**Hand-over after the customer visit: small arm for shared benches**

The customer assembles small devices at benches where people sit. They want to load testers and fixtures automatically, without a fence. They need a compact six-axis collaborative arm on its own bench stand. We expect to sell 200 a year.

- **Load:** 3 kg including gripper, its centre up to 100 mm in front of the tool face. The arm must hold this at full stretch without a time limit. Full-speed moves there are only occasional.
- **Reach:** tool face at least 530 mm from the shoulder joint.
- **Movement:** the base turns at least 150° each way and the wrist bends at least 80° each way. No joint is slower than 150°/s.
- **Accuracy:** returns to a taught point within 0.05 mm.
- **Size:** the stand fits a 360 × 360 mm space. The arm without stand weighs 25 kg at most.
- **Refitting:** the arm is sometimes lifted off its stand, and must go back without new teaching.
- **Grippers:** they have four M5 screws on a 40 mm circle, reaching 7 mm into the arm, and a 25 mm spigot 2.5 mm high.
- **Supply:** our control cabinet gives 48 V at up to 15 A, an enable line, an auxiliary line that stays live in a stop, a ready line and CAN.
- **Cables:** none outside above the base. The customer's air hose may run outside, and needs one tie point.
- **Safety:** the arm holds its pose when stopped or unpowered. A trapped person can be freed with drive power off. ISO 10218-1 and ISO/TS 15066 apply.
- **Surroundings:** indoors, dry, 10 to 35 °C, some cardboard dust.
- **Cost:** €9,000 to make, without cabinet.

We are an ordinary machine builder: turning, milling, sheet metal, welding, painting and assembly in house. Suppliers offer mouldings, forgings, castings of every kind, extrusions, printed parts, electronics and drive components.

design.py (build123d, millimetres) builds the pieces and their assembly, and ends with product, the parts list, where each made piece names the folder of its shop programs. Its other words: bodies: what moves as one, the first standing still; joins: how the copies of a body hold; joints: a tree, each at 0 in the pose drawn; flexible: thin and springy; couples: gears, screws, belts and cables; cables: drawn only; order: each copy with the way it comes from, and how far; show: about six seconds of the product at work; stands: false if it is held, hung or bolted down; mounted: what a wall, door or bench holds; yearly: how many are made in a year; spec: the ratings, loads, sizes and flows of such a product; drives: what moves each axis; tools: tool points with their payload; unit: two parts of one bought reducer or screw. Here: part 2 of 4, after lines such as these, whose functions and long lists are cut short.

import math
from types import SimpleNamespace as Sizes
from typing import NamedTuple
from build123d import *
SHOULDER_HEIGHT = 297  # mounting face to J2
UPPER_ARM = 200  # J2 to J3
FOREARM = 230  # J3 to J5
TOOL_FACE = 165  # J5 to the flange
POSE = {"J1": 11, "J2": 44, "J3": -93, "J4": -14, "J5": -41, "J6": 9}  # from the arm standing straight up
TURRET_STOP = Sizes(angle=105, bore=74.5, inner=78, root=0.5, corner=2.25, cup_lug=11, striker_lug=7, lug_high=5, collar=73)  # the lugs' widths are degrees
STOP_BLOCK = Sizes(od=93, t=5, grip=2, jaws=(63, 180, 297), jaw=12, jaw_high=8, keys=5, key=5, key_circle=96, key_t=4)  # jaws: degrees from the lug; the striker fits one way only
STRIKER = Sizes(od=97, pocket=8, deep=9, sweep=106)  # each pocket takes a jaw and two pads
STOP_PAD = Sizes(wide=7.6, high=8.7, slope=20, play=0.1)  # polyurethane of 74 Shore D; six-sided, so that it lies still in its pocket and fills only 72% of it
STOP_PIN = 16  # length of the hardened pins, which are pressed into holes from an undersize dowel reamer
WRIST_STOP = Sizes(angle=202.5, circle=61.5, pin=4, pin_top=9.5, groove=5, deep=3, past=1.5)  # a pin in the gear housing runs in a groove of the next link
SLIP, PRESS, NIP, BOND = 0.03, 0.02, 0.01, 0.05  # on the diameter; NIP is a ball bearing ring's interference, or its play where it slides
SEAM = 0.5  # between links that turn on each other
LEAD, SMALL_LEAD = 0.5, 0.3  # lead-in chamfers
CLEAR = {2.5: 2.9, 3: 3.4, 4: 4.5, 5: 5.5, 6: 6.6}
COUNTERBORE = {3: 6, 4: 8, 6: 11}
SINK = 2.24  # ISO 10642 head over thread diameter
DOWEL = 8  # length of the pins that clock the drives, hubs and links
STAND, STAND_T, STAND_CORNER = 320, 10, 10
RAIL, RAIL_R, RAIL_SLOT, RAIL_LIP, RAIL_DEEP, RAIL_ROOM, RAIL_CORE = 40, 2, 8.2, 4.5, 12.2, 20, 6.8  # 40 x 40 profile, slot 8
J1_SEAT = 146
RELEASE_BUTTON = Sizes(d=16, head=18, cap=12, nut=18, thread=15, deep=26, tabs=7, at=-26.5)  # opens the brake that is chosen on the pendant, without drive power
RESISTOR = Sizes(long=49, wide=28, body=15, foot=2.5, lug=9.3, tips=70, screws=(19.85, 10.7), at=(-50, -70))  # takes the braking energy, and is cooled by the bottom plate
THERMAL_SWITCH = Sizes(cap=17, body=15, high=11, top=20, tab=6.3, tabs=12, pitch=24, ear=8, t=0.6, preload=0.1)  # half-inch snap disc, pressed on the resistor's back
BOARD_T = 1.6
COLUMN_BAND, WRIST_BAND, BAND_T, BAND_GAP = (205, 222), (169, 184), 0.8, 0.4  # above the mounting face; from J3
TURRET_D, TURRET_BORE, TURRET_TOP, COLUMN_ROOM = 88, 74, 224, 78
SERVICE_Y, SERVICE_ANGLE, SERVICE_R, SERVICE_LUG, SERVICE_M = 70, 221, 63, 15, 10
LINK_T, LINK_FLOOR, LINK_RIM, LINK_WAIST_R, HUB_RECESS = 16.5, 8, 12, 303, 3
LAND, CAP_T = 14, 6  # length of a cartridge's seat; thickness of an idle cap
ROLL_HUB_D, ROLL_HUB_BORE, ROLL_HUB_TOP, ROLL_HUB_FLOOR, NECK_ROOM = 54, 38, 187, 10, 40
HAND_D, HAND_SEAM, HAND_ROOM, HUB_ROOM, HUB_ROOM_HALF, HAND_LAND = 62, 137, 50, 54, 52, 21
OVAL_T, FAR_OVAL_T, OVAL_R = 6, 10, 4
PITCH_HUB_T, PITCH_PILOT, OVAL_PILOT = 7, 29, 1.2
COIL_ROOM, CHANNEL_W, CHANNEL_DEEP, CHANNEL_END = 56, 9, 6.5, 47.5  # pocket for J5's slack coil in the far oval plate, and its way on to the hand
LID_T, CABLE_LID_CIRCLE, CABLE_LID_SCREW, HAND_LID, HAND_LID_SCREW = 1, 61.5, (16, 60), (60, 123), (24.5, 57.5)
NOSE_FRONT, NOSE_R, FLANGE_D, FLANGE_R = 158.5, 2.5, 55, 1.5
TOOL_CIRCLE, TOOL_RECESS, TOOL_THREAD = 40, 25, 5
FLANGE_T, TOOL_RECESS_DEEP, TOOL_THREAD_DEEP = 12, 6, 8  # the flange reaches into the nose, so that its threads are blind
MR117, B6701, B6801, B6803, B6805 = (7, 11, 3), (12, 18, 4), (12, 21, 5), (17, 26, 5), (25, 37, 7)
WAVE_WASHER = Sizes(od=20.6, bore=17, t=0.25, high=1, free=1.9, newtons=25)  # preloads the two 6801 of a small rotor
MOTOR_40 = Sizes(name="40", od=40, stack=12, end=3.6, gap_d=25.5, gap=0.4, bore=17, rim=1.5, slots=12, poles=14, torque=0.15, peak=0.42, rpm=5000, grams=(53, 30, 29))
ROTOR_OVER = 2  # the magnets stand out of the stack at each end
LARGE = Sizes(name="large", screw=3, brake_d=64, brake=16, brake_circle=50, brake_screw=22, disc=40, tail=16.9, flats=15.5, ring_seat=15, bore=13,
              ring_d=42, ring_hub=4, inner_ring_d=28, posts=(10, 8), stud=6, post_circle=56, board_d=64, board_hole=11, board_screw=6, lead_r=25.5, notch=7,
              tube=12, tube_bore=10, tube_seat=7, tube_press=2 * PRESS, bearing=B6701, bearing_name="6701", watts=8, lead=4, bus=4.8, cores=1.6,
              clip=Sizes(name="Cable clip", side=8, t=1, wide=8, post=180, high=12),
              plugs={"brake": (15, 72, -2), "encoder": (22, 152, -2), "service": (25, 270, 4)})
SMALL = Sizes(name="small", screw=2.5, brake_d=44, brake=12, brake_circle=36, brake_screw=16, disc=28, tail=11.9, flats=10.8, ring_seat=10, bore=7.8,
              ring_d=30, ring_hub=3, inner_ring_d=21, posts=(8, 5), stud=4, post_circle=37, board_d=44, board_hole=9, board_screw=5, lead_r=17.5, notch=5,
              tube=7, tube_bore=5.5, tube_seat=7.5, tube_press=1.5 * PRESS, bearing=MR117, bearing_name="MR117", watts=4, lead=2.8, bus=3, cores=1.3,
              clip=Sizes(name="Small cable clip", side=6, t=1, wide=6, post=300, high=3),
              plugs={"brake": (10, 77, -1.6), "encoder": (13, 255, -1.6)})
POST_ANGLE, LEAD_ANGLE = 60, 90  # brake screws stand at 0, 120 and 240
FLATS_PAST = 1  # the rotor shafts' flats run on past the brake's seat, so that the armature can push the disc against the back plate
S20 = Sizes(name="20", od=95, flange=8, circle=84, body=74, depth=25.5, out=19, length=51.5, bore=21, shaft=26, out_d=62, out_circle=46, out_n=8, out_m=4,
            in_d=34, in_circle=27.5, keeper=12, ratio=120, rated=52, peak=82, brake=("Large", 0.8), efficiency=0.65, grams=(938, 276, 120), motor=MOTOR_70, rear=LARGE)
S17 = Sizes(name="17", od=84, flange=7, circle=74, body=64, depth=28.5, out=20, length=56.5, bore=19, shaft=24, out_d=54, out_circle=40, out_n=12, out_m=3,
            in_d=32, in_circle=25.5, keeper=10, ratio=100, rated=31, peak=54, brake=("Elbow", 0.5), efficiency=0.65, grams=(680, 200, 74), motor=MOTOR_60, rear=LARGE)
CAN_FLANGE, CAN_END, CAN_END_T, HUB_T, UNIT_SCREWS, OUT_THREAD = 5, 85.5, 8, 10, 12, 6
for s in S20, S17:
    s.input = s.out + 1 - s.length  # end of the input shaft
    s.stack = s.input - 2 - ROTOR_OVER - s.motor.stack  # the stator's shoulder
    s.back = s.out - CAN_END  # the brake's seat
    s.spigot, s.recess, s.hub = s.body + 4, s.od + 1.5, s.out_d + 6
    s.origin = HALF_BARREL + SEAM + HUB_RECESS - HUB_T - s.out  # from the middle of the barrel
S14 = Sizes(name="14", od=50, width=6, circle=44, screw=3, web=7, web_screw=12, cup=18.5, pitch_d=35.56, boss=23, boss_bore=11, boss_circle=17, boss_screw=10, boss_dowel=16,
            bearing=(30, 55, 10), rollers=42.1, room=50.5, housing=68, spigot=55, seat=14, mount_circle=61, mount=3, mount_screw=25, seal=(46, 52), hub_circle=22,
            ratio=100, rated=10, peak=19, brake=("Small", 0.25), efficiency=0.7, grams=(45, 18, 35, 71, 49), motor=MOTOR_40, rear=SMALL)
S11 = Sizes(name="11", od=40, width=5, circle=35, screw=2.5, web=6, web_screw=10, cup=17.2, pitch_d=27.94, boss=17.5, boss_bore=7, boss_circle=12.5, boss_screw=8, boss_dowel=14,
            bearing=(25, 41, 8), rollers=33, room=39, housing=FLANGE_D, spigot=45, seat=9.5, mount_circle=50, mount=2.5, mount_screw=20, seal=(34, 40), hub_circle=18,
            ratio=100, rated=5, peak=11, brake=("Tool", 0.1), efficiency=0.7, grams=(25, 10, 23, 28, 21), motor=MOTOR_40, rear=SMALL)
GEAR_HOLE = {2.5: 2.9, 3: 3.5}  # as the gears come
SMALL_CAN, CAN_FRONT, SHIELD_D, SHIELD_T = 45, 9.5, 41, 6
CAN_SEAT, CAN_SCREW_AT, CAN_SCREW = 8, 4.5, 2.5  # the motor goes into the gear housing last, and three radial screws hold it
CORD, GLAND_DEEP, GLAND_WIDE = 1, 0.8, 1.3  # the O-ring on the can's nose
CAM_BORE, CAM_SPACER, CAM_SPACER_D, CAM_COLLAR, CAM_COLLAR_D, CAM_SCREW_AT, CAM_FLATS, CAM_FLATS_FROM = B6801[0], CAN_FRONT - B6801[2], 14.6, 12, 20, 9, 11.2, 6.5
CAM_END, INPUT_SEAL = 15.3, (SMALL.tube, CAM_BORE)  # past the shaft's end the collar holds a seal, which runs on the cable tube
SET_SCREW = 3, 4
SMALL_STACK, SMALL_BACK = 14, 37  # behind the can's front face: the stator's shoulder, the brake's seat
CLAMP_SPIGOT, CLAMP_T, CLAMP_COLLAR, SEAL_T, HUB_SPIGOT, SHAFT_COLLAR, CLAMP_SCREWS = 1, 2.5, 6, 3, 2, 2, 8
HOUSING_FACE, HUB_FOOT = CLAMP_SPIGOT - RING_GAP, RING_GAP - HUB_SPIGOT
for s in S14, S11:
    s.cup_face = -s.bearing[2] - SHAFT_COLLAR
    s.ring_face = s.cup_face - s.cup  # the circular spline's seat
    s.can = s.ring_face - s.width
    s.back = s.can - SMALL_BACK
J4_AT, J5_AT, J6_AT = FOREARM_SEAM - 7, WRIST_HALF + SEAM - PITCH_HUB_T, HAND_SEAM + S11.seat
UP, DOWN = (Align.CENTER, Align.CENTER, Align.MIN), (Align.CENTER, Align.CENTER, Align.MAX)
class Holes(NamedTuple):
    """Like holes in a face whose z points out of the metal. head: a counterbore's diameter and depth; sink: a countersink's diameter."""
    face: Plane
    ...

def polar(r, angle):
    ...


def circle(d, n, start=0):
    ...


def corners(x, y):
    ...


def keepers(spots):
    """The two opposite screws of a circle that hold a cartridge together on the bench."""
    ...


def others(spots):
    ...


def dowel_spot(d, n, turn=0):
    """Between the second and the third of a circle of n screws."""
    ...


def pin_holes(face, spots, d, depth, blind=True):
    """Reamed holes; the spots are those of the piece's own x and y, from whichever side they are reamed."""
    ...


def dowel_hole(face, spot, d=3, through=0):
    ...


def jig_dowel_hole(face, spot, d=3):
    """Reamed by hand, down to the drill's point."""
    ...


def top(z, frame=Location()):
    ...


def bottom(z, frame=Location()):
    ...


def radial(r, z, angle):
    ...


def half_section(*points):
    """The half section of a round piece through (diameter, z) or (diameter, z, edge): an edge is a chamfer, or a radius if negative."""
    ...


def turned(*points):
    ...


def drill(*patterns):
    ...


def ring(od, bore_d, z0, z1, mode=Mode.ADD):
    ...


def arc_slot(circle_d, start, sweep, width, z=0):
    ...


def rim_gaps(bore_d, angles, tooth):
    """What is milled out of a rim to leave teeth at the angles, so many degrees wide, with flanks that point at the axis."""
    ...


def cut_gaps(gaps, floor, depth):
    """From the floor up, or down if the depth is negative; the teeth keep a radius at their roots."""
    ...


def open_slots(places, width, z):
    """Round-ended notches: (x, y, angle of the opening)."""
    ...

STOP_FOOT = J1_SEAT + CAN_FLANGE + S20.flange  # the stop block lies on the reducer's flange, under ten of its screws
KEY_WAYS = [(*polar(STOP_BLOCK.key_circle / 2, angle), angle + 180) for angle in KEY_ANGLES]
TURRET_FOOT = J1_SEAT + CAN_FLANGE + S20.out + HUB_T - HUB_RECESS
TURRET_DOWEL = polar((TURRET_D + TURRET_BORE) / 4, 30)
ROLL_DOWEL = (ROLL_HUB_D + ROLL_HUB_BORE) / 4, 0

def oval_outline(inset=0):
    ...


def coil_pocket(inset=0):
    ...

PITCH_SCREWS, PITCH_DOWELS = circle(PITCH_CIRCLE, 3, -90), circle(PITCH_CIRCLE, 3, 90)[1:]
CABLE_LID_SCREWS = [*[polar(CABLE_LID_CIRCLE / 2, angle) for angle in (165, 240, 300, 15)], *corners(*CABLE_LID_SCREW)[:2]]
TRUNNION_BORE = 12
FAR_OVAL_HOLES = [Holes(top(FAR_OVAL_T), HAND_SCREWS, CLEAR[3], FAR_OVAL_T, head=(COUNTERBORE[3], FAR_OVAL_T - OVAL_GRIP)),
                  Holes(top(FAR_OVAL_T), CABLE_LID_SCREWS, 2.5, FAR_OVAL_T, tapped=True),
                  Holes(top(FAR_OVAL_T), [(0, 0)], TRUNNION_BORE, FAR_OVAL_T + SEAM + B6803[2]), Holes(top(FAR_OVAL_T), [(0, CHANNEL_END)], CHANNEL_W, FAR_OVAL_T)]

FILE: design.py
def make_far_oval_plate():
    with BuildPart() as plate:
        extrude(oval_outline(), FAR_OVAL_T, (0, 0, 1))
        fillet(plate.edges().group_by(Axis.Z)[-1], OVAL_R)
        add(turned((0, 0), (B6803[0] - PRESS, 0), (B6803[0] - PRESS, -SEAM - B6803[2], LEAD), (0, -SEAM - B6803[2])))  # floats both ways in its bearing
        extrude(Pos(0, 0, FAR_OVAL_T) * coil_pocket(), CHANNEL_DEEP, (0, 0, -1), mode=Mode.SUBTRACT)
        drill(*FAR_OVAL_HOLES)
    return plate.part


def make_cable_lid():
    with BuildPart() as lid:
        extrude(oval_outline(OVAL_R), LID_T, (0, 0, 1))
        drill(Holes(top(LID_T), CABLE_LID_SCREWS, CLEAR[2.5], LID_T))
    return lid.part


def make_hand_lid():
    with BuildPart() as lid:
        with BuildSketch():
            RectangleRounded(*HAND_LID, 3)
        extrude(amount=LID_T)
        drill(Holes(top(LID_T), corners(*HAND_LID_SCREW), CLEAR[2.5], LID_T))
    return lid.part



def round_piece(section, holes=()):
    with BuildPart() as piece:
        revolve(half_section(*section), Axis.Z)
        drill(*holes)
    return piece.part


def brake_seat_holes(rear, z, depth):
    return [Holes(bottom(z), circle(rear.brake_circle, 3), rear.screw, depth, tapped=True), Holes(bottom(z), [polar(rear.lead_r, LEAD_ANGLE)], rear.notch - 1, depth)]


def large_can_section(s):
    """The reducer's own bearings locate the rotor, so the rear bearing slides in its seat."""
    m, inside, lip = s.motor, s.back + CAN_END_T, s.back + CAN_END_T - B6803[2] - SEAM
    winding_room, step = m.od - 2 * m.rim + 1.6, -s.depth - 1
    return [(s.body, 0, LEAD), (s.od, 0, LEAD), (s.od, -CAN_FLANGE, LEAD), (s.spigot - SLIP, -CAN_FLANGE), (s.spigot - SLIP, step - 3), (s.spigot - 1, step - 5), (s.spigot - 1, s.back, 1),
            (B6803[1] - 2.5, s.back), (B6803[1] - 2.5, lip), (B6803[1] + NIP, lip), (B6803[1] + NIP, inside, LEAD), (winding_room, inside), (winding_room, s.stack),
            (m.od + BOND, s.stack), (m.od + BOND, step, LEAD), (s.body, step)]


def large_can_holes(s):
    spots = circle(s.circle, UNIT_SCREWS)
    return [Holes(top(0), others(spots), CLEAR[3], CAN_FLANGE), Holes(top(0), keepers(spots), 3, CAN_FLANGE, tapped=True),
            dowel_hole(top(0), dowel_spot(s.circle, UNIT_SCREWS), through=CAN_FLANGE), *brake_seat_holes(LARGE, s.back, CAN_END_T)]


def make_motor_can_20():
    return round_piece(large_can_section(S20), large_can_holes(S20))


def make_motor_can_17():
    return round_piece(large_can_section(S17), large_can_holes(S17))


def shaft_tail(rear, journal_end, back):
    """From the rear bearing to the end: the brake disc's seat and the encoder ring's."""
    shoulder = back - rear.brake - SEAM
    return [(rear.tail, journal_end - 0.3), (rear.tail, shoulder, SMALL_LEAD), (rear.ring_seat - SLIP, shoulder), (rear.ring_seat - SLIP, shoulder - rear.ring_hub, SMALL_LEAD), (rear.bore, shoulder - rear.ring_hub)]


def flats(across, z0, z1):
    """What two flats take off a shaft."""
    with BuildPart() as cuts:
        with Locations((0, across, z0), (0, -across, z0)):
            Box(across, across, z1 - z0, align=UP)
    return cuts.part


def rotor_shaft(section, rear, back, holes=()):
    with BuildPart() as shaft:
        add(round_piece(section, holes))
        add(flats(rear.flats, back - 2 * rear.brake, back + FLATS_PAST), mode=Mode.SUBTRACT)  # they drive the brake disc
    return shaft.part


def large_shaft_section(s):
    seat, collar, journal = s.motor.bore - SLIP, s.motor.bore + 4, s.back + CAN_END_T
    seat_end = s.stack - ROTOR_OVER
    return [(LARGE.bore, s.input, LEAD), (s.in_d, s.input), (s.in_d, s.input + 3, LEAD), (collar, s.input + 3, LEAD), (collar, s.input - 2), (seat, s.input - 2), (seat, seat_end, LEAD),
            (B6803[0] + 2.5, seat_end), (B6803[0] + 2.5, journal), (B6803[0] + NIP, journal), (B6803[0] + NIP, journal - B6803[2]), *shaft_tail(LARGE, journal - B6803[2], s.back)]


def large_shaft_holes(s):
    return [Holes(top(s.input), circle(s.in_circle, 6), CLEAR[3], s.input - s.stack + ROTOR_OVER)]


def make_rotor_shaft_20():
    return rotor_shaft(large_shaft_section(S20), LARGE, S20.back, large_shaft_holes(S20))


def make_rotor_shaft_17():
    return rotor_shaft(large_shaft_section(S17), LARGE, S17.back, large_shaft_holes(S17))


TUBE_STOP = 1.5  # shoulder above the tube in a large hub


def hub_section(s):
    """z = 0 on the reducer's output face."""
    return [(LARGE.tube_bore, HUB_T, LEAD), (s.hub - SLIP, HUB_T, LEAD), (s.hub - SLIP, -2.5, LEAD), (s.out_d, -2.5, LEAD), (s.out_d, 0), (s.shaft + 4, 0), (s.shaft + 4, 1.5),
            (LARGE.tube, 1.5, LEAD), (LARGE.tube, HUB_T - TUBE_STOP), (LARGE.tube_bore, HUB_T - TUBE_STOP)]


def hub_holes(s):
    spots = circle(s.out_circle, s.out_n)
    return [Holes(top(HUB_T), others(spots), CLEAR[s.out_m], HUB_T), Holes(top(HUB_T), keepers(spots), CLEAR[s.out_m], HUB_T, head=(COUNTERBORE[s.out_m], HUB_T / 2)),
            dowel_hole(top(HUB_T), dowel_spot(s.out_circle, s.out_n))]


def make_output_hub_20():
    return round_piece(hub_section(S20), hub_holes(S20))


def make_output_hub_17():
    return round_piece(hub_section(S17), hub_holes(S17))


def ring_end(rear):
    """Behind the brake's seat: where both encoder rings end."""
    return rear.brake + rear.posts[0] - 1.7


def tube_end(rear):
    """The tube's tail runs in a ball bearing in the encoder reader, so that the cable can't push the ring off centre."""
    return rear.brake + rear.posts[0] + rear.bearing[2]


LARGE_TUBE = HUB_T - TUBE_STOP + CAN_END + tube_end(LARGE)
SMALL_TUBE = -HUB_SPIGOT - S11.back + tube_end(SMALL)


def tube_section(rear, length):
    """Only the front end is a press fit; the cup, the encoder's ring and the tail bearing slide on the rest."""
    seat, shank, step = rear.tube + rear.tube_press, rear.tube - NIP, length - rear.tube_seat
    return [(rear.tube_bore, 0), (shank, 0, SMALL_LEAD), (shank, step - LEAD), (seat, step), (seat, length, SMALL_LEAD), (rear.tube_bore, length)]


def make_large_cable_tube():
    return round_piece(tube_section(LARGE, LARGE_TUBE))


def make_small_cable_tube():
    return round_piece(tube_section(SMALL, SMALL_TUBE))


TURRET_H, TURRET_HOLE = TURRET_TOP - TURRET_FOOT, 16
TURRET_SECTION = [(TURRET_HOLE, HUB_RECESS), (S20.hub, HUB_RECESS), (S20.hub, 0, LEAD), (TURRET_D - SLIP, 0, LEAD), (TURRET_D - SLIP, TURRET_H, 1), (TURRET_BORE, TURRET_H, LEAD),
                  (TURRET_BORE, LINK_FLOOR, 4), (TURRET_HOLE, LINK_FLOOR, 1)]
TURRET_HOLES = [Holes(bottom(HUB_RECESS), others(circle(S20.out_circle, S20.out_n)), CLEAR[4], LINK_FLOOR - HUB_RECESS),
                dowel_hole(bottom(HUB_RECESS), dowel_spot(S20.out_circle, S20.out_n), through=LINK_FLOOR - HUB_RECESS), jig_dowel_hole(top(TURRET_H), TURRET_DOWEL, 4)]
TURRET_THREADS = [Holes(radial(TURRET_D / 2, sum(COLUMN_BAND) / 2 - TURRET_FOOT, 60 * k), [(0, 0)], 5, (TURRET_D - TURRET_BORE) / 2 + 0.2, tapped=True) for k in range(6)]


def turret_gaps():
    """They leave the lug, and the collar that centres the cup and keeps the striker down."""
    return rim_gaps(TURRET_STOP.collar, [TURRET_STOP.angle + 180], TURRET_STOP.cup_lug)


def make_turret_cup():
    with BuildPart() as cup:
        add(round_piece(TURRET_SECTION, TURRET_HOLES + TURRET_THREADS))
        cut_gaps(turret_gaps(), TURRET_STOP.lug_high, -TURRET_STOP.lug_high)
    return cup.part


JAW_ANGLES, JAW_TOP, PAD_CIRCLE = [TURRET_STOP.angle + angle for angle in STOP_BLOCK.jaws], STOP_BLOCK.t + STOP_BLOCK.jaw_high, (TURRET_STOP.inner + STOP_BLOCK.od) / 2
BLOCK_SECTION = [(TURRET_STOP.bore, 0, LEAD), (STOP_BLOCK.key_circle + STOP_BLOCK.key, 0), (STOP_BLOCK.key_circle + STOP_BLOCK.key, STOP_BLOCK.key_t), (STOP_BLOCK.od, STOP_BLOCK.key_t),
                 (STOP_BLOCK.od, JAW_TOP, LEAD), (TURRET_STOP.inner, JAW_TOP, LEAD), (TURRET_STOP.inner, STOP_BLOCK.t), (TURRET_STOP.bore, STOP_BLOCK.t)]
BLOCK_HOLES = [Holes(top(STOP_BLOCK.t), others(circle(S20.circle, UNIT_SCREWS)), CLEAR[3], STOP_BLOCK.t, head=(COUNTERBORE[3], STOP_BLOCK.t - STOP_BLOCK.grip)),
               Holes(top(STOP_BLOCK.t), keepers(circle(S20.circle, UNIT_SCREWS)), COUNTERBORE[3], STOP_BLOCK.t)]


def block_outline():
    b = STOP_BLOCK
    with BuildSketch() as outline:
        Circle(b.od / 2)
        add(open_slots(KEY_WAYS, b.key - 0.1, 0))
        fillet(outline.vertices().filter_by(lambda v: abs(math.hypot(v.X, v.Y) - b.od / 2) < 0.01 and min(math.dist((v.X, v.Y), key[:2]) for key in KEY_WAYS) < b.key), 1.6)
    return outline.sketch


def block_gaps():
    return rim_gaps(TURRET_STOP.inner - 8, JAW_ANGLES, STOP_BLOCK.jaw)


def make_stop_block():
    with BuildPart() as block:
        revolve(half_section(*BLOCK_SECTION), Axis.Z)
        extrude(block_outline(), JAW_TOP, (0, 0, 1), mode=Mode.INTERSECT)
        cut_gaps(block_gaps(), STOP_BLOCK.t, STOP_BLOCK.jaw_high)
        drill(*BLOCK_HOLES)
    return block.part


STRIKER_FOOT = STOP_FOOT + STOP_BLOCK.t
STRIKER_T, STRIKER_STEP = TURRET_FOOT - SEAM - STRIKER_FOOT, J1_SEAT + CAN_FLANGE + S20.out - 2 - STRIKER_FOOT  # above the reducer's body its bore closes in on the hub
STRIKER_TOP = STRIKER_T + TURRET_STOP.lug_high
STRIKER_SECTION = [(TURRET_STOP.bore, 0, SMALL_LEAD), (STRIKER.od, 0, SMALL_LEAD), (STRIKER.od, STRIKER_TOP, SMALL_LEAD), (TURRET_STOP.inner, STRIKER_TOP, SMALL_LEAD), (TURRET_STOP.inner, STRIKER_T),
                   (S20.hub + 0.6, STRIKER_T), (S20.hub + 0.6, STRIKER_STEP, LEAD), (TURRET_STOP.bore, STRIKER_STEP)]
POCKET_REACH = STRIKER.sweep / 2 - math.degrees(STRIKER.pocket / PAD_CIRCLE)  # from a jaw to the centre of its pocket's round end


def striker_gaps():
    return rim_gaps(TURRET_STOP.inner - 6, [TURRET_STOP.angle], TURRET_STOP.striker_lug)


def make_stop_striker():
    with BuildPart() as striker:
        revolve(half_section(*STRIKER_SECTION), Axis.Z)
        cut_gaps(striker_gaps(), STRIKER_T, TURRET_STOP.lug_high)
        for angle in JAW_ANGLES:
            extrude(arc_slot(PAD_CIRCLE, angle - POCKET_REACH, 2 * POCKET_REACH, STRIKER.pocket), STRIKER.deep, (0, 0, 1), mode=Mode.SUBTRACT)
    return striker.part


def make_stop_pad():
    """It is alike on both sides of its parting line, so it serves either side of a jaw, which stands on +x."""
    p, start = STOP_PAD, STOP_BLOCK.jaw / 2
    sweep = POCKET_REACH + math.degrees((STRIKER.pocket - p.wide - 2 * p.play) / PAD_CIRCLE)
    with BuildPart() as pad:
        extrude(arc_slot(PAD_CIRCLE, 0, sweep, p.wide), p.high / 2, both=True, taper=p.slope)
        with BuildSketch():
            with Locations(Rot(0, 0, start) * Pos(0, p.play)):
                Rectangle(2 * PAD_CIRCLE, PAD_CIRCLE, align=(Align.CENTER, Align.MIN))
        extrude(amount=p.high / 2, both=True, taper=1, mode=Mode.INTERSECT)
    return pad.part


CAP_GRIP = 2.8
IDLE_AT = SEAM + LINK_FLOOR - B6805[2]  # the idle bearing's inner face, from the barrel's end
CIRCLIP_GROOVE, CIRCLIP_T, IDLE_BORE = 23.9, 1.2, 18  # DIN 471 25 x 1.2


def idle_cap_section(s):
    """z = 0 on the barrel's end."""
    groove, d = IDLE_AT + B6805[2], B6805[0] - PRESS
    return [(IDLE_BORE, -CAP_T, 1.5), (s.od - SLIP, -CAP_T, LEAD), (s.od - SLIP, 0, LEAD), (d + 3.5, 0), (d + 3.5, IDLE_AT), (d, IDLE_AT), (d, groove), (CIRCLIP_GROOVE, groove),
            (CIRCLIP_GROOVE, groove + CIRCLIP_T + 0.1), (d, groove + CIRCLIP_T + 0.1), (d, groove + 3.5, LEAD), (IDLE_BORE, groove + 3.5, 1.5)]


def cap_holes(d, n, start=0):
    return [Holes(top(0), circle(d, n, start), CLEAR[3], CAP_T, head=(COUNTERBORE[3], CAP_T - CAP_GRIP))]


def make_shoulder_idle_cap():
    return round_piece(idle_cap_section(S20), cap_holes(S20.circle, 6))


def make_elbow_idle_cap():
    return round_piece(idle_cap_section(S17), cap_holes(S17.circle, 6))


WRIST_CAP_SECTION = [(B6803[1] - 2.5, -CAP_T), (S14.housing - SLIP, -CAP_T, SMALL_LEAD), (S14.housing - SLIP, 0), (B6803[1] - NIP, 0, LEAD), (B6803[1] - NIP, -B6803[2]), (B6803[1] - 2.5, -B6803[2])]
WRIST_CAP_HOLES = [Holes(top(0), circle(S14.mount_circle, 4, 45), CLEAR[3], CAP_T, sink=3 * SINK)]


def make_wrist_idle_cap():
    return round_piece(WRIST_CAP_SECTION, WRIST_CAP_HOLES)


def gear_housing_section(s, outside):
    end, web, web_bore = s.can - CAN_SEAT, s.ring_face + s.web, round(s.pitch_d + 1.4)
    return [*outside, (s.spigot - SLIP, -s.seat), (s.spigot - SLIP, end, LEAD), (s.od, end, LEAD), (s.od, s.ring_face), (web_bore, s.ring_face), (web_bore, web), (s.room, web),
            (s.room, -s.bearing[2]), (s.bearing[1], -s.bearing[2]), (s.bearing[1], HOUSING_FACE, LEAD)]


def gear_housing_holes(s):
    spots, gear, deep = circle(s.mount_circle, CLAMP_SCREWS), circle(s.circle, 6), -s.bearing[2] - s.ring_face - s.web
    holes = [Holes(top(HOUSING_FACE), others(spots), CLEAR[s.mount], s.seat + HOUSING_FACE), Holes(top(HOUSING_FACE), keepers(spots), s.mount, 6.5, tapped=True, blind=True),
             Holes(bottom(s.ring_face), gear, CLEAR[s.screw], s.web), jig_dowel_hole(bottom(-s.seat), dowel_spot(s.mount_circle, CLAMP_SCREWS), s.mount)]
    if s.circle + 2 * s.screw > s.room:  # the heads need flutes in the wall
        holes.append(Holes(top(-s.bearing[2]), gear, CLEAR[s.screw], deep + 1, head=(2 * s.screw, deep)))
    if s is S14:
        holes.append(pin_holes(top(HOUSING_FACE), [WRIST_PIN], WRIST_STOP.pin - PRESS, HOUSING_FACE + STOP_PIN - WRIST_STOP.pin_top))
    return holes


def can_screws(s):
    return [Holes(radial(s.spigot / 2, s.can - CAN_SCREW_AT, angle), [(0, 0)], CLEAR[CAN_SCREW], (s.spigot - s.od) / 2 + 0.2, sink=CAN_SCREW * SINK + 1) for angle in CAN_SCREW_ANGLES]


WRIST_PIN, CAN_SCREW_ANGLES = polar(WRIST_STOP.circle / 2, WRIST_STOP.angle), (30, 150, 270)
GEAR_HOUSING_SECTION = gear_housing_section(S14, [(S14.housing, HOUSING_FACE, SMALL_LEAD), (S14.housing, -S14.seat, SMALL_LEAD)])
NOSE_SECTION = gear_housing_section(S11, [(FLANGE_D + 0.4, HOUSING_FACE), (FLANGE_D + 0.4, NOSE_FRONT - J6_AT), (HAND_D, NOSE_FRONT - J6_AT, -NOSE_R), (HAND_D, -S11.seat, 0.8)])


def make_gear_housing():
    return round_piece(GEAR_HOUSING_SECTION, gear_housing_holes(S14) + can_screws(S14))


def make_nose():
    return round_piece(NOSE_SECTION, gear_housing_holes(S11) + can_screws(S11))


def clamp_ring_section(s):
    face, collar, bore_d = CLAMP_SPIGOT + CLAMP_T, s.seal[1] + 3, s.seal[0] + 2
    return [(bore_d, 0), (s.bearing[1] - SLIP, 0, SMALL_LEAD), (s.bearing[1] - SLIP, CLAMP_SPIGOT), (s.housing, CLAMP_SPIGOT), (s.housing, face, SMALL_LEAD), (collar, face), (collar, CLAMP_COLLAR),
            (s.seal[1], CLAMP_COLLAR, SMALL_LEAD), (s.seal[1], CLAMP_COLLAR - SEAL_T), (bore_d, CLAMP_COLLAR - SEAL_T)]


def clamp_ring_holes(s):
    face = top(CLAMP_SPIGOT + CLAMP_T)
    stop = [pin_holes(face, [WRIST_PIN], WRIST_STOP.pin, CLAMP_T, blind=False)] if s is S14 else []
    return [Holes(face, circle(s.mount_circle, CLAMP_SCREWS), s.mount + 0.2, CLAMP_T), *stop]


def make_clamp_ring_14():
    return round_piece(clamp_ring_section(S14), clamp_ring_holes(S14))


def make_clamp_ring_11():
    return round_piece(clamp_ring_section(S11), clamp_ring_holes(S11))


def output_shaft_section(s):
    d, width = s.bearing[0], s.bearing[2]
    pilot = [(s.boss_bore - NIP, s.cup_face), (s.boss_bore - NIP, s.cup_face - 2, SMALL_LEAD), (SMALL.tube, s.cup_face - 2, SMALL_LEAD)]
    if s.boss_bore == SMALL.tube:  # the tube itself centres the smaller cup
        pilot = [(SMALL.tube, s.cup_face, SMALL_LEAD)]
    return [(SMALL.tube, -HUB_SPIGOT, SMALL_LEAD), (d - NIP, -HUB_SPIGOT, LEAD), (d - NIP, -width), (d + 5, -width), (d + 5, s.cup_face, SMALL_LEAD), *pilot]


def cup_boss(s):
    return round(0.084 * s.pitch_d, 1)


def boss_screws(s):
    return others(circle(s.boss_circle, 6))


def boss_dowels(s):
    """Two dowels through the cup's boss and the output shaft carry the torque. They reach into the hub, which they clock, and back up the grip of its screws."""
    return keepers(circle(s.boss_circle, 6))


def output_shaft_holes(s):
    face, depth = top(-HUB_SPIGOT), -s.cup_face - HUB_SPIGOT
    return [Holes(face, circle(s.hub_circle, 6, 30), 3, depth, tapped=True), Holes(face, boss_screws(s), s.screw, depth, tapped=True), pin_holes(face, boss_dowels(s), s.screw, depth, blind=False)]


def make_output_shaft_14():
    return round_piece(output_shaft_section(S14), output_shaft_holes(S14))


def make_output_shaft_11():
    return round_piece(output_shaft_section(S11), output_shaft_holes(S11))


def small_can_section(s):
    """z = 0 on the front face, which bears on the circular spline."""
    m, shield = s.motor, SHIELD_T - SMALL_BACK
    winding_room, cup_room, lip = m.od - 2 * m.rim + 1, round(s.pitch_d + 1.4), B6801[1] - 2.5
    nose, seat, gland = s.od - 2 * GLAND_DEEP, s.od - NIP, -GLAND_WIDE
    spigot = [(seat, -CAN_FRONT - 1, SMALL_LEAD), (SMALL_CAN - 0.2, -CAN_FRONT - 1)] if s.od > SMALL_CAN else [(seat, -CAN_SEAT - SEAM), (SMALL_CAN - 0.2, -CAN_SEAT - SEAM, SMALL_LEAD)]
    return [(cup_room, 0), (nose, 0, SMALL_LEAD), (nose, gland), (seat, gland, SMALL_LEAD), *spigot, (SMALL_CAN - 0.2, -SMALL_BACK, LEAD), (SHIELD_D, -SMALL_BACK, SMALL_LEAD), (SHIELD_D, shield), (m.od + BOND, shield),
            (m.od + BOND, -SMALL_STACK), (winding_room, -SMALL_STACK), (winding_room, -CAN_FRONT), (B6801[1] - NIP, -CAN_FRONT, SMALL_LEAD), (B6801[1] - NIP, B6801[2] - CAN_FRONT), (lip, B6801[2] - CAN_FRONT), (lip, -1), (cup_room, -1)]


def small_can_holes(s):
    return [Holes(radial(s.od / 2, -CAN_SCREW_AT, angle), [(0, 0)], CAN_SCREW, 6.8, tapped=True, blind=True) for angle in CAN_SCREW_ANGLES]


def make_motor_can_14():
    return round_piece(small_can_section(S14), small_can_holes(S14))


def make_motor_can_11():
    return round_piece(small_can_section(S11), small_can_holes(S11))


SHIELD_LIP = 1  # the wave washer lies on it, and the rear bearing slides in the seat
SHIELD_SECTION = [(B6801[1] + NIP, SHIELD_T, SMALL_LEAD), (SHIELD_D + 3 * PRESS, SHIELD_T, SMALL_LEAD), (SHIELD_D + 3 * PRESS, 0), (B6801[1] - 2.5, 0), (B6801[1] - 2.5, SHIELD_LIP), (B6801[1] + NIP, SHIELD_LIP)]
SHIELD_HOLES = brake_seat_holes(SMALL, 0, SHIELD_T)


def make_rear_shield():
    return round_piece(SHIELD_SECTION, SHIELD_HOLES)


def small_shaft_section():
    """z = 0 on the can's front face. The cam and the front bearing share one seat, so the cam runs true."""
    m, d, journal = MOTOR_40, B6801[0] + NIP, SHIELD_LIP + WAVE_WASHER.high + B6801[2] - SMALL_BACK
    rotor = ROTOR_OVER - SMALL_STACK
    rotor_end = rotor - m.stack - 2 * ROTOR_OVER
    return [(SMALL.bore, CAM_COLLAR), (d, CAM_COLLAR, SMALL_LEAD), (d, -CAN_FRONT), (d + 2.5, -CAN_FRONT), (d + 2.5, -CAN_FRONT - 1), (m.bore + 2.5, -CAN_FRONT - 1),
            (m.bore + 2.5, rotor), (m.bore - SLIP, rotor), (m.bore - SLIP, rotor_end, SMALL_LEAD), (d + 2.5, rotor_end), (d + 2.5, journal), (d, journal), (d, journal - B6801[2]), *shaft_tail(SMALL, journal - B6801[2], -SMALL_BACK)]


def make_small_rotor_shaft():
    with BuildPart() as shaft:
        add(rotor_shaft(small_shaft_section(), SMALL, -SMALL_BACK))
        add(flats(CAM_FLATS, CAM_FLATS_FROM, CAM_COLLAR), mode=Mode.SUBTRACT)
    return shaft.part


def hub_foot(s, bore_d=SMALL.tube):
    """What the three small hubs share: the spigot in the bearing, the face that clamps its inner ring, and the seal's track."""
    d = s.bearing[0]
    return [(bore_d, HUB_FOOT), (d - SLIP, HUB_FOOT, SMALL_LEAD), (d - SLIP, 0), (s.rollers - 2, 0), (s.rollers - 2, SEAM), (s.seal[0], SEAM, LEAD)]


def hub_screw_holes(s, z):
    return Holes(top(z), circle(s.hub_circle, 6, 30), CLEAR[3], z - HUB_FOOT)

def hub_dowel_holes(s):
    """The pair of dowels is tight in the output shaft and a slip fit here, so that any hub goes on any shaft."""
    return pin_holes(bottom(HUB_FOOT), boss_dowels(s), s.screw + SLIP, s.cup_face - cup_boss(s) + s.boss_dowel - HUB_FOOT + SEAM)


ROLL_HUB_H = ROLL_HUB_TOP - J4_AT
ROLL_HUB_SECTION = [*hub_foot(S14), (S14.seal[0], PITCH_HUB_T), (ROLL_HUB_D - SLIP, PITCH_HUB_T, LEAD), (ROLL_HUB_D - SLIP, ROLL_HUB_H, 1), (ROLL_HUB_BORE, ROLL_HUB_H, LEAD), (ROLL_HUB_BORE, ROLL_HUB_FLOOR), (SMALL.tube, ROLL_HUB_FLOOR, LEAD)]
ROLL_HUB_HOLES = [hub_screw_holes(S14, ROLL_HUB_FLOOR), hub_dowel_holes(S14)]
ROLL_HUB_DOWEL = jig_dowel_hole(top(ROLL_HUB_H), ROLL_DOWEL)
ROLL_HUB_THREADS = [Holes(radial(ROLL_HUB_D / 2, sum(WRIST_BAND) / 2 - J4_AT, 45 + 90 * k), [(0, 0)], 4, (ROLL_HUB_D - ROLL_HUB_BORE) / 2 + 0.2, tapped=True) for k in range(4)]
PITCH_HUB_FLOOR = 2.5
PITCH_HUB_SECTION = [*hub_foot(S14), (S14.seal[0], PITCH_HUB_T, SMALL_LEAD), (PITCH_PILOT, PITCH_HUB_T, SMALL_LEAD), (PITCH_PILOT, PITCH_HUB_FLOOR), (SMALL.tube, PITCH_HUB_FLOOR)]
PITCH_HUB_HOLES = [hub_screw_holes(S14, PITCH_HUB_FLOOR), Holes(top(PITCH_HUB_T), PITCH_SCREWS, 4, PITCH_HUB_T, tapped=True),
                   pin_holes(top(PITCH_HUB_FLOOR), boss_dowels(S14), S14.screw + SLIP, PITCH_HUB_FLOOR - HUB_FOOT, blind=False), pin_holes(top(PITCH_HUB_T), PITCH_DOWELS, 3, PITCH_HUB_T, blind=False)]
FLANGE_FACE = TOOL_FACE - J6_AT
FLANGE_FLOOR = FLANGE_FACE - TOOL_RECESS_DEEP  # the screws' heads stand in the recess, and leave 3 mm of it to a tool's spigot
FLANGE_SECTION = [*hub_foot(S11, 0), (S11.seal[0], FLANGE_FACE - FLANGE_T), (FLANGE_D, FLANGE_FACE - FLANGE_T, SMALL_LEAD), (FLANGE_D, FLANGE_FACE, -FLANGE_R), (TOOL_RECESS, FLANGE_FACE, SMALL_LEAD), (TOOL_RECESS, FLANGE_FLOOR), (0, FLANGE_FLOOR)]
FLANGE_HOLES = [hub_screw_holes(S11, FLANGE_FLOOR), hub_dowel_holes(S11),
                Holes(top(FLANGE_FACE), circle(TOOL_CIRCLE, 4, 45), TOOL_THREAD, TOOL_THREAD_DEEP, tapped=True, blind=True)]


def make_roll_hub():
    return round_piece(ROLL_HUB_SECTION, [*ROLL_HUB_HOLES, ROLL_HUB_DOWEL, *ROLL_HUB_THREADS])


def make_pitch_hub():
    return round_piece(PITCH_HUB_SECTION, PITCH_HUB_HOLES)


def make_tool_flange():
    return round_piece(FLANGE_SECTION, FLANGE_HOLES)


def lead_notch(rear):
    with BuildSketch() as notch:
        with Locations(Rot(0, 0, LEAD_ANGLE) * Pos(rear.lead_r + rear.notch, 0)):
            SlotCenterToCenter(2 * rear.notch, rear.notch)
    return notch.sketch


def round_board(rear, hole):
    with BuildPart() as board:
        ring(rear.board_d, hole, 0, BOARD_T)
        extrude(lead_notch(rear), BOARD_T, mode=Mode.SUBTRACT)
        drill(Holes(top(BOARD_T), circle(rear.post_circle, 3, POST_ANGLE), rear.screw + 0.2, BOARD_T))
    return board.part


def make_large_driver_board():
    return round_board(LARGE, LARGE.board_hole)


def make_small_driver_board():
    return round_board(SMALL, SMALL.board_hole)


# The boards' keyed sockets are drawn with their plugs in: Micro-Fit (8.5 A a pin), Pico-Lock (6.5 A) and, ahead of the main fuse, Mega-Fit (23 A); grams: a pin
UPRIGHT = Sizes(series="Micro-Fit 3.0 upright", pitch=3, ends=3.65, header=9.9, high=17.5, back=4, front=3.4, latch=6.9, grams=0.45)
HEAVY = Sizes(series="Mega-Fit 5.7 upright", pitch=5.7, ends=0.65, header=14.8, high=26, back=6.2, front=6.3, latch=10, grams=2, pin_hole=1.8, peg_hole=3, peg_x=8.02, peg_y=-3.18)
FLAT = Sizes(series="Pico-Lock 2.0 flat", pitch=2, ends=4, high=2, deep=7.5, mated=8.8, grams=0.1)
SOCKET_KINDS = {"Bus socket": (UPRIGHT, 8), "Motor socket": (UPRIGHT, 6), "Supply socket": (HEAVY, 4), "Flat bus socket": (FLAT, 6), "Flat motor socket": (FLAT, 4)}


class Socket(NamedTuple):
    """at: the middle of its pads. Unturned, an upright one has its latch toward -y, and a flat one its mouth."""
    piece: str
    at: tuple
    turn: float = 0

    @property
    def place(self):
        return Pos(*self.at) * Rot(0, 0, self.turn)


def facing_out(piece, r, angle):
    return Socket(piece, polar(r, angle), angle + 90)


LARGE.sockets = {"left": Socket("Bus socket", (-10, -14.7)), "right": Socket("Bus socket", (10, -14.7)), "motor": Socket("Motor socket", (12.2, 3.9), 270),
                 "wrist": facing_out("Flat bus socket", 22.5, 135)}  # unused ones carry a blank plug
SMALL.sockets = {"in": facing_out("Flat bus socket", 12, 240), "out": facing_out("Flat bus socket", 12, 0), "motor": facing_out("Flat motor socket", 12, 135)}  # J6's last plug ends the CAN line
INLET_SOCKETS = {"power": Socket("Supply socket", (15, 19), 180), "out": Socket("Bus socket", (-20, 18), 180)}
INLET_PLUGS = {"signal": (26, -12, 10), "button": (34, 10, 10), "resistor": (-33, -8, 17), "heat": (-35, 14, 10)}  # the lesser ones, with their height


# ---------------------------------------------------------------- bought parts

SCREW_HEADS = {"ISO4762": {2.5: (4.5, 2.5, 2), 3: (5.5, 3, 2.5), 4: (7, 4, 3), 6: (10, 6, 5), 14: (21, 14, 12)},  # diameter, height, key
               "ISO7380": {2.5: (4.7, 1.4, 1.5), 4: (7.6, 2.2, 2.5)},
               "ISO10642": {2.5: (5.6, 0, 1.5), 3: (6.72, 0, 2), 4: (8.96, 0, 2.5), 5: (11.2, 0, 3)}}


def make_screw(norm, d, length):
    across, high, key = SCREW_HEADS[norm][d]
    head = {"ISO4762": [(d, 0), (across, 0), (across, high, 0.08 * d)], "ISO7380": [(d, 0), (across, 0), (across, 0.25 * high), (0.8 * across, 0.72 * high), (0.45 * across, high)],
            "ISO10642": [(d, (d - across) / 2), (across, 0)]}[norm]
    with BuildPart() as screw:
        add(turned((0, -length), (d, -length, 0.1 * d), *head, (0, high)))
        with BuildSketch(Plane.XY.offset(high)):
            RegularPolygon(key / 2, 6, major_radius=False)
        extrude(amount=-0.55 * (high or 0.7 * d), mode=Mode.SUBTRACT)
    return screw.part


def make_set_screw():
    d, length = SET_SCREW
    with BuildPart() as screw:
        add(turned((0, -length), (d, -length, 0.12 * d), (d, 0), (0, 0)))
        with BuildSketch():
            RegularPolygon(d / 4, 6, major_radius=False)
        extrude(amount=-d / 2, mode=Mode.SUBTRACT)
    return screw.part


WASHER, RETAINER, CLIP_SPACER = (15, 28, 2.5), (3.2, 9, 0.8), (2.7, 5, SMALL.clip.high)


def make_washer(size):
    bore_d, od, t = size
    return round_piece([(bore_d, 0), (od, 0), (od, t), (bore_d, t)])


def make_wave_washer():
    """At its working height."""
    w = WAVE_WASHER
    wave = (w.high - w.t) / 2
    rims = [Edge.make_spline([(*polar(d / 2, a), wave + polar(wave, 3 * a)[0]) for a in range(0, 360, 10)], periodic=True) for d in (w.bore, w.od)]
    with BuildPart() as washer:
        extrude(Face.make_surface_from_curves(*rims), amount=w.t, dir=(0, 0, 1))
    return washer.part


def make_dowel(d, length=DOWEL):
    return round_piece([(0, 0), (d, 0, 0.1 * d), (d, length, 0.1 * d), (0, length)])


LEAD_GUARD = SMALL.brake + SMALL.posts[0] + BOARD_T  # the small lead sleeve runs on through the reader's notch, and keeps the motor's leads off the turning encoder ring
SLEEVES = {"Turret sleeve": (LARGE.tube_bore, 8, 125), "Forearm sleeve": (SMALL.tube_bore, 4.5, 100), "Idle sleeve": (IDLE_BORE, 16, 20), "Trunnion sleeve": (TRUNNION_BORE, 10, 9.5),
           "Channel sleeve": (CHANNEL_W, 7, FAR_OVAL_T - CHANNEL_DEEP + SEAM), "Large lead sleeve": (LARGE.notch - 1, 4.5, CAN_END_T), "Small lead sleeve": (SMALL.notch - 1, 3.2, SHIELD_T + LEAD_GUARD)}  # outside, bore, length
BUSHES = {"Turret bush": (TURRET_HOLE, LARGE.bus, LINK_FLOOR - HUB_RECESS), "Forearm bush": (SMALL.tube, SMALL.bus, 6.5), "Hand bush": (CHANNEL_W, SMALL.bus, 6)}  # hole, cable, length
LINK_PLUG, HAND_PLUG = (13, 25, 8.3), (8, 20)  # in-line plugs, mated; their halves pass the idle sleeves and the hand's side hole


def make_sleeve(od, bore_d, length):
    return round_piece([(bore_d, 0), (od - BOND, 0), (od - BOND, -length), (bore_d, -length)])


def make_bush(hole, cable_d, length):
    """Slit rubber, which its hole squeezes onto the cable; the slit is left out."""
    return round_piece([(cable_d, 0), (hole + 0.2, 0), (hole + 0.2, -length, SMALL_LEAD), (cable_d, -length)])


def make_cable_clip(rear):
    d, c = rear.bus, rear.clip
    with BuildPart() as clip:
        with BuildSketch(Plane.XZ):
            with Locations((0, c.t + d / 2)):
                Circle(d / 2 + c.t)
            Rectangle(c.side + c.wide / 2, 2 * c.t, align=Align.MIN)
            with Locations((0, c.t + d / 2)):
                Circle(d / 2, mode=Mode.SUBTRACT)
        extrude(amount=c.wide / 2, both=True)
        drill(Holes(top(2 * c.t), [(c.side, 0)], CLEAR[rear.screw], 2 * c.t))
    return clip.part


def make_upright_socket(u, pins):
    row = u.pitch * pins / 2
    with BuildPart() as socket:
        with Locations((0, (u.back - u.front) / 2)):
            Box(row + u.ends, u.back + u.front, u.header, align=UP)
        with Locations((0, 0, u.high)):
            Box(row + 1, 2 * u.back, u.high - u.header, align=DOWN)
            Box(u.pitch, u.latch, u.high - 6, align=(Align.CENTER, Align.MAX, Align.MAX))
    return socket.part


def make_flat_socket(pins):
    back = Align.CENTER, Align.MAX, Align.MIN
    with BuildPart() as socket:
        Box(FLAT.pitch * pins + FLAT.ends, FLAT.deep, FLAT.high, align=back)
        with Locations((0, 0, 0.2)):
            Box(FLAT.pitch * pins + 1, FLAT.mated, FLAT.high - 0.2, align=back)
    return socket.part


def make_link_plug():
    with BuildPart() as plug:
        Box(*LINK_PLUG, align=UP)
        Box(UPRIGHT.pitch, LINK_PLUG[1] / 2, LINK_PLUG[2] / 2 + UPRIGHT.latch, align=UP)
    return plug.part


def make_hand_plug():
    d, length = HAND_PLUG
    return round_piece([(0, 0), (d, 0, 1.5), (d, -length, 1.5), (0, -length)])


def make_brake_resistor():
    r = RESISTOR
    with BuildPart() as resistor:
        Box(r.long, r.body, r.body, align=UP)
        chamfer(resistor.edges().filter_by(Axis.X).group_by(Axis.Z)[-1], 3)
        with Locations(*corners((r.long - r.lug) / 2, r.wide / 4)[::2]):
            Box(r.lug, r.wide / 2, r.foot, align=UP)
        with Locations((0, 0, r.body / 2)):
            Cylinder(1.5, r.tips, rotation=(0, 90, 0))
        drill(Holes(top(r.foot), corners(*r.screws)[::2], 3.2, r.foot))
    return resistor.part


def make_thermal_switch():
    """The cap's face is z = 0; the bracket's ears stand a little higher, so that their screws press it down."""
    s = THERMAL_SWITCH
    with BuildPart() as switch:
        add(turned((0, 0), (s.cap, 0), (s.cap, 2), (s.body, 2), (s.body, s.high, LEAD), (0, s.high)))
        with BuildSketch(Plane.XY.offset(s.preload)):
            SlotCenterToCenter(s.pitch, s.ear, rotation=90)
        extrude(amount=s.t)
        with Locations(*[(side * s.tabs / 2, 0, s.high - 1) for side in (-1, 1)]):
            Box(0.8, s.tab, s.top - s.high + 1, align=UP)
        drill(Holes(top(s.preload + s.t), [(0, side * s.pitch / 2) for side in (-1, 1)], CLEAR[3], s.t))
    return switch.part


def make_slot_nut():
    side = [(3.9, 1.2), (3.9, 0), (6.75, 0), (6.75, -4), (4.35, -6.4)]
    with BuildPart() as nut:
        with BuildSketch(Plane.YZ.offset(-8)):
            Polygon(*side[::-1], *[(-y, z) for y, z in side], align=None)
        extrude(amount=22)
        with Locations((11.6, 0, -5.95)):
            Sphere(1.75)
        Hole(3)
    return nut.part


def make_post(m, length, stud):
    with BuildPart() as post:
        with BuildSketch():
            RegularPolygon((m + 2.5) / 2, 6, major_radius=False, rotation=30)
        extrude(amount=length)
        Cylinder(m / 2, stud, align=DOWN)
        drill(Holes(top(length), [(0, 0)], m, stud))
    return post.part


def make_bearing_inner_ring(size):
    d, od, width = size
    rim, floor = d + 0.32 * (od - d), d + 0.16 * (od - d)
    return round_piece([(d, 0, 0.2), (rim, 0), (rim, 0.3 * width), (floor, 0.3 * width), (floor, 0.7 * width), (rim, 0.7 * width), (rim, width), (d, width, 0.2)])


def make_bearing_outer_ring(size):
    """Balls and seals are drawn as one ring with it, which runs in the inner ring's groove."""
    d, od, width = size
    floor, low, high = d + 0.16 * (od - d) + 0.1, 0.3 * width + 0.02, 0.7 * width - 0.02
    gap, race = d + 0.32 * (od - d) + 0.1, od - 0.32 * (od - d)
    return round_piece([(race, 0), (od, 0, 0.2), (od, width, 0.2), (race, width), (race, width - 0.3), (gap, width - 0.3),
                        (gap, high), (floor, high), (floor, low), (gap, low), (gap, 0.3), (race, 0.3)])


def make_circlip():
    inner = CIRCLIP_GROOVE / 2
    with BuildPart() as clip:
        with BuildSketch():
            with Locations((0, 0.6)):
                Circle(inner + 2.4)
            with Locations((0, -inner - 1.5)):
                RectangleRounded(12.2, 5.4, 1)
            Circle(inner, mode=Mode.SUBTRACT)
            Rectangle(4.2, 2 * inner, align=(Align.CENTER, Align.MAX), mode=Mode.SUBTRACT)
            with Locations((-4.1, -inner - 1.8), (4.1, -inner - 1.8)):
                Circle(1, mode=Mode.SUBTRACT)
        extrude(amount=CIRCLIP_T)
    return clip.part


def make_socket(s):
    with BuildPart() as socket:
        add(turned((0, -8.5), (s.d, -8.5), (s.d, -2.5), (s.flange, -2.5), (s.flange, 0), (s.d, 0), (s.d, 13, 0.4), (s.d - 3, 13), (s.d - 3, 1), (0, 1)))
        with Locations((0, 0, -13.5)):
            with PolarLocations(0.275 * s.d, s.pins, 45):
                Cylinder(s.pin / 2, 24.5, align=UP)
    return socket.part


def make_socket_nut(s):
    with BuildPart() as nut:
        with BuildSketch():
            RegularPolygon(s.nut / 2, 6, major_radius=False)
            Circle(s.d / 2, mode=Mode.SUBTRACT)
        extrude(amount=2)
    return nut.part


def make_release_button():
    b = RELEASE_BUTTON
    with BuildPart() as body:
        add(turned((0, -b.deep), (b.d - 2, -b.deep), (b.d - 2, -b.thread), (b.d, -b.thread), (b.d, 0), (b.head, 0), (b.head, 2, 0.8), (b.cap + 0.2, 2),
                   (b.cap + 0.2, 0.5), (b.cap + 1.4, 0.5), (b.cap + 1.4, -3), (0, -3)))
        with Locations((0, 0, -b.deep)):
            with GridLocations(4, 0, 3, 1):
                Box(0.5, 2.8, b.tabs, align=DOWN)
    return body.part


def make_release_button_cap():
    d = RELEASE_BUTTON.cap
    return round_piece([(0, -0.5), (d + 1.2, -0.5), (d + 1.2, 0.5), (d, 0.5), (d, 2.3, SMALL_LEAD), (0, 2.3)])


def make_service_socket():
    with BuildPart() as socket:
        add(turned((0, -7), (SERVICE_M, -7, LEAD), (SERVICE_M, 5), (12.5, 5, LEAD), (12.5, 13, 1), (7, 13), (7, 10), (0, 10)))
        with BuildSketch():
            RegularPolygon(6, 6, major_radius=False)
        extrude(amount=3)
    return socket.part


def make_stator_stack(m):
    with BuildPart() as stack:
        ring(m.od, m.gap_d, 0, m.stack)
        with PolarLocations(m.gap_d / 2, m.slots):
            Box(2.4, 1.2, m.stack, align=UP, mode=Mode.SUBTRACT)
    return stack.part


def make_stator_windings(m):
    outer, inner = m.od - 2 * m.rim, m.gap_d + 2.6
    with BuildPart() as windings:
        for foot, tip in (0, -m.end), (m.stack, m.stack + m.end):
            add(turned((inner, foot), (outer, foot), (outer, tip, 0.3 * m.end), (inner, tip, 0.3 * m.end)))
            with Locations((0, 0, tip)):
                with PolarLocations((outer + inner) / 4, m.slots):
                    Box((outer - inner) / 2 + 2, 0.8, 1.5 * m.end, mode=Mode.SUBTRACT)
    return windings.part


def make_rotor(m):
    outer = m.gap_d / 2 - m.gap
    with BuildPart() as rotor:
        ring(2 * outer, m.bore, -ROTOR_OVER, m.stack + ROTOR_OVER)
        with PolarLocations(outer, m.poles):
            Box(outer - m.bore / 2, 0.5, 4 * m.stack, mode=Mode.SUBTRACT)
    return rotor.part


def make_unit_housing(s):
    pocket, shaft = s.out_d + 0.9, s.shaft + 0.9
    return round_piece([(shaft, -s.depth), (s.body - 0.02, -s.depth, 0.8), (s.body - 0.02, 0), (s.od, 0), (s.od, s.flange), (s.body, s.flange), (s.body, s.out - 3, 0.8), (pocket, s.out - 3), (pocket, 2), (shaft, 2)],
                       [Holes(top(s.flange), circle(s.circle, UNIT_SCREWS), 3.5, s.flange)])


def unit_output_threads(s):
    return Holes(top(s.out), circle(s.out_circle, s.out_n), s.out_m, OUT_THREAD)


def make_unit_output(s):
    return round_piece([(s.shaft + 0.9, 2.3), (s.out_d - 0.02, 2.3, LEAD), (s.out_d - 0.02, s.out, LEAD), (s.shaft + 5, s.out), (s.shaft + 5, s.out - 1), (s.shaft + 0.9, s.out - 1)], [unit_output_threads(s)])


def unit_input_threads(s):
    return Holes(bottom(s.input), circle(s.in_circle, 6), 3, 4.5)


def make_unit_input(s):
    return round_piece([(s.bore, s.input), (s.in_d - 0.02, s.input, SMALL_LEAD), (s.in_d - 0.02, -s.depth - 0.4), (s.shaft, -s.depth - 0.4), (s.shaft, s.out + 1, LEAD), (s.bore, s.out + 1)], [unit_input_threads(s)])


def spline_threads(s):
    return Holes(top(s.ring_face), circle(s.circle, 6), s.screw, s.width)


def make_circular_spline(s):
    """The fine teeth are drawn as smooth faces."""
    return round_piece([(1.002 * s.pitch_d, s.can), (s.od - NIP, s.can, 0.2), (s.od - NIP, s.ring_face, 0.4), (1.002 * s.pitch_d, s.ring_face)], [spline_threads(s)])


def make_flexspline(s):
    d, t, z = 0.993 * s.pitch_d, 0.012 * s.pitch_d, s.cup_face
    return round_piece([(s.boss_bore, z), (s.boss, z), (s.boss, z - t), (d - t, z - t, -3 * t), (d - t, s.ring_face + t), (d, s.ring_face), (d, s.can), (d - 3 * t, s.can), (d - 3 * t, z - 2 * t, -2 * t),
                        (s.boss, z - 2 * t), (s.boss, z - cup_boss(s)), (s.boss_bore, z - cup_boss(s))],
                       [Holes(top(z), boss_screws(s), GEAR_HOLE[s.screw], cup_boss(s)), Holes(top(z), boss_dowels(s), s.screw, cup_boss(s))])


def cam_threads(s):
    return [Holes(radial(CAM_COLLAR_D / 2, s.can + CAM_SCREW_AT, angle), [(0, 0)], SET_SCREW[0], (CAM_COLLAR_D - CAM_FLATS) / 2) for angle in (90, 270)]


def make_wave_generator(s):
    balls, ball, rim, seat = 0.82 * s.pitch_d, 0.07 * s.pitch_d, 0.95 * s.pitch_d, CAM_BORE - NIP
    with BuildPart() as cam:
        add(turned((seat, s.can + CAM_END), (CAM_COLLAR_D, s.can + CAM_END, SMALL_LEAD), (CAM_COLLAR_D, s.ring_face), (rim, s.ring_face, SMALL_LEAD), (rim, s.can + 0.3),
                   (CAM_SPACER_D, s.can + 0.3), (CAM_SPACER_D, s.can - CAM_SPACER), (seat, s.can - CAM_SPACER)))
        drill(*cam_threads(s))
        ring(balls + ball, balls - ball, s.ring_face - 1, s.ring_face, Mode.SUBTRACT)  # between the thin bearing's races
    return cam.part


def make_roller_outer_ring(s):
    (_, od, width), gap, v = s.bearing, s.rollers + 0.5, 0.24 * s.bearing[2]
    return round_piece([(gap, 0), (od, 0, 0.4), (od, -width, 0.4), (gap, -width), (gap, -width / 2 - v), (gap + 2 * v, -width / 2), (gap, v - width / 2)])


def make_roller_inner_ring(s):
    """The row of crossed rollers is drawn as one ridge."""
    (d, _, width), gap, v = s.bearing, s.rollers - 0.5, 0.24 * s.bearing[2]
    return round_piece([(d, 0, 0.4), (gap, 0), (gap, v - width / 2), (s.rollers, v - width / 2), (s.rollers + 2 * v, -width / 2), (s.rollers, -width / 2 - v), (gap, -width / 2 - v), (gap, -width), (d, -width, 0.4)])


def make_o_ring(s):
    with BuildPart() as cord:
        Torus((s.od - CORD) / 2, CORD / 2)
    return cord.part


def make_lip_seal(d, od):
    return round_piece([(od, 0), (od, SEAL_T), (d + 1, SEAL_T), (d - 0.2, 0.8), (d + 1.2, 0.6), (d + 2.4, SEAL_T - 0.9), (od - 1.8, SEAL_T - 0.9), (od - 1.8, 0)])


def brake_threads(rear):
    return Holes(top(rear.brake), circle(rear.post_circle, 3, POST_ANGLE), rear.screw, rear.stud + 1)


def make_brake_body(rear):
    """Back plate, room for the disc, armature and coil."""
    hub, disc, d = rear.tail + 5, rear.disc + 1, rear.brake_d
    with BuildPart() as body:
        add(turned((hub, 0), (d, 0), (d, 2), (d - 1, 2), (d - 1, 4), (d, 4), (d, rear.brake, LEAD), (hub, rear.brake), (hub, 4.1), (disc, 4.1), (disc, 1.9), (hub, 1.9)))
        extrude(lead_notch(rear), rear.brake, mode=Mode.SUBTRACT)
        drill(Holes(top(rear.brake), circle(rear.brake_circle, 3), CLEAR[rear.screw], rear.brake), brake_threads(rear))
    return body.part


def make_brake_disc(rear):
    """It floats on the shaft's flats: its hub is as long as the brake, and ends short of the encoder's ring."""
    with BuildPart() as disc:
        add(turned((0, 0), (rear.tail + 4, 0), (rear.tail + 4, 2), (rear.disc, 2), (rear.disc, 4), (rear.tail + 4, 4), (rear.tail + 4, rear.brake), (0, rear.brake)))
        with BuildSketch():
            Circle(rear.tail / 2 + SLIP)
            Rectangle(2 * rear.tail, rear.flats + 2 * SLIP, mode=Mode.INTERSECT)
        extrude(amount=2 * rear.brake, mode=Mode.SUBTRACT)
    return disc.part


def make_motor_encoder_ring(rear):
    z, inner = rear.brake + SEAM, rear.inner_ring_d + 1.5
    return round_piece([(rear.ring_seat, z), (rear.ring_d, z), (rear.ring_d, ring_end(rear)), (inner, ring_end(rear)), (inner, z + rear.ring_hub), (rear.ring_seat, z + rear.ring_hub)])


def make_output_encoder_ring(rear):
    """Its nose stops on the tail bearing, which sets the gap to the sensor."""
    z, d, nose = rear.brake + 2 * SEAM + rear.ring_hub, rear.tube + PRESS, rear.brake + rear.posts[0]
    return round_piece([(d, z), (rear.inner_ring_d, z), (rear.inner_ring_d, ring_end(rear)), (d + 1.2, ring_end(rear)), (d + 1.2, nose), (d, nose)])


def make_encoder_reader(rear):
    _, od, width = rear.bearing
    with BuildPart() as reader:
        add(round_board(rear, od + 1))
        add(turned((od + SLIP, 0), (od + 2, 0), (od + 2, width + SEAM), (od - 1, width + SEAM), (od - 1, width), (od + SLIP, width)))  # the tail bearing is bonded in this hub
        with Locations((rear.ring_d / 2 - 2.5, 0), (2.5 - rear.inner_ring_d / 2, 0)):  # a sensor over each ring
            Box(4, 4, 1, align=DOWN)
        with Locations(Rot(0, 0, rear.plugs["encoder"][1] - 38) * Pos(rear.plugs["encoder"][0], 0, BOARD_T)):  # its socket
            Box(5, 3, 1.6, align=UP)
    return reader.part


# ---------------------------------------------------------------- the arm put together

GROUND = Pos(0, 0, RAIL + STAND_T)
F1 = GROUND * Pos(0, 0, SHOULDER_HEIGHT) * Rot(0, 0, POSE["J1"])  # shoulder
F2 = F1 * Rot(0, POSE["J2"], 0)  # upper arm
F3 = F2 * Pos(0, 0, UPPER_ARM) * Rot(0, POSE["J3"], 0)  # forearm
F4 = F3 * Pos(0, 0, FOREARM) * Rot(0, 0, POSE["J4"])  # wrist
F5 = F4 * Rot(0, POSE["J5"], 0)  # hand
FLIP = Rot(180, 0, 0)
PLACES, BODIES, JOINS, GROUPS, DRIVE_PARTS, SCREWS, WIRES = {}, {"base": []}, [], [], {}, {}, []


def Z(z):
    return Pos(0, 0, z)


def way(frame, direction=(0, 0, 1)):
    return [round(v, 6) for v in (frame * Pos(*direction)).position - frame.position]


def copies(piece, body, *places):
    names = [f"{piece}-{len(PLACES.get(piece, [])) + k + 1}" for k in range(len(places))]
    PLACES.setdefault(piece, []).extend(places)
    BODIES.setdefault(body, []).extend(names)
    return names


def put(names, frame, travel):
    """A step of the order: the copies come from the frame's +z."""
    return {"put": names, "from": way(frame), "travel": travel}


def group(name, first, *steps):
    GROUPS.append({"group": name, "steps": [{"put": first}, *steps]})
    return ["@" + name]


def join(a, b, how):
    JOINS.append([a[0], b[0], how])


def screws(norm, d, length, body, face, spots, travel=0):
    """Black cap screws are class 12.9. Every screw is set with thread locker, which also seals the threads that open into a gear's grease."""
    name = {"ISO4762": "Cap screw", "ISO7380": "Button screw", "ISO10642": "Countersunk screw"}[norm] + f" M{d}x{length}"
    SCREWS[name] = norm, d, length
    return put(copies(name, body, *[face * Pos(*p) for p in spots]), face, travel or length + 8)


def caps(*sizes):
    return screws("ISO4762", *sizes)


def pressed(piece, body, places, host, frame, travel=45):
    pins = copies(piece, body, *places)
    for pin in pins:
        join([pin], [host], "press")
    return put(pins, frame, travel)
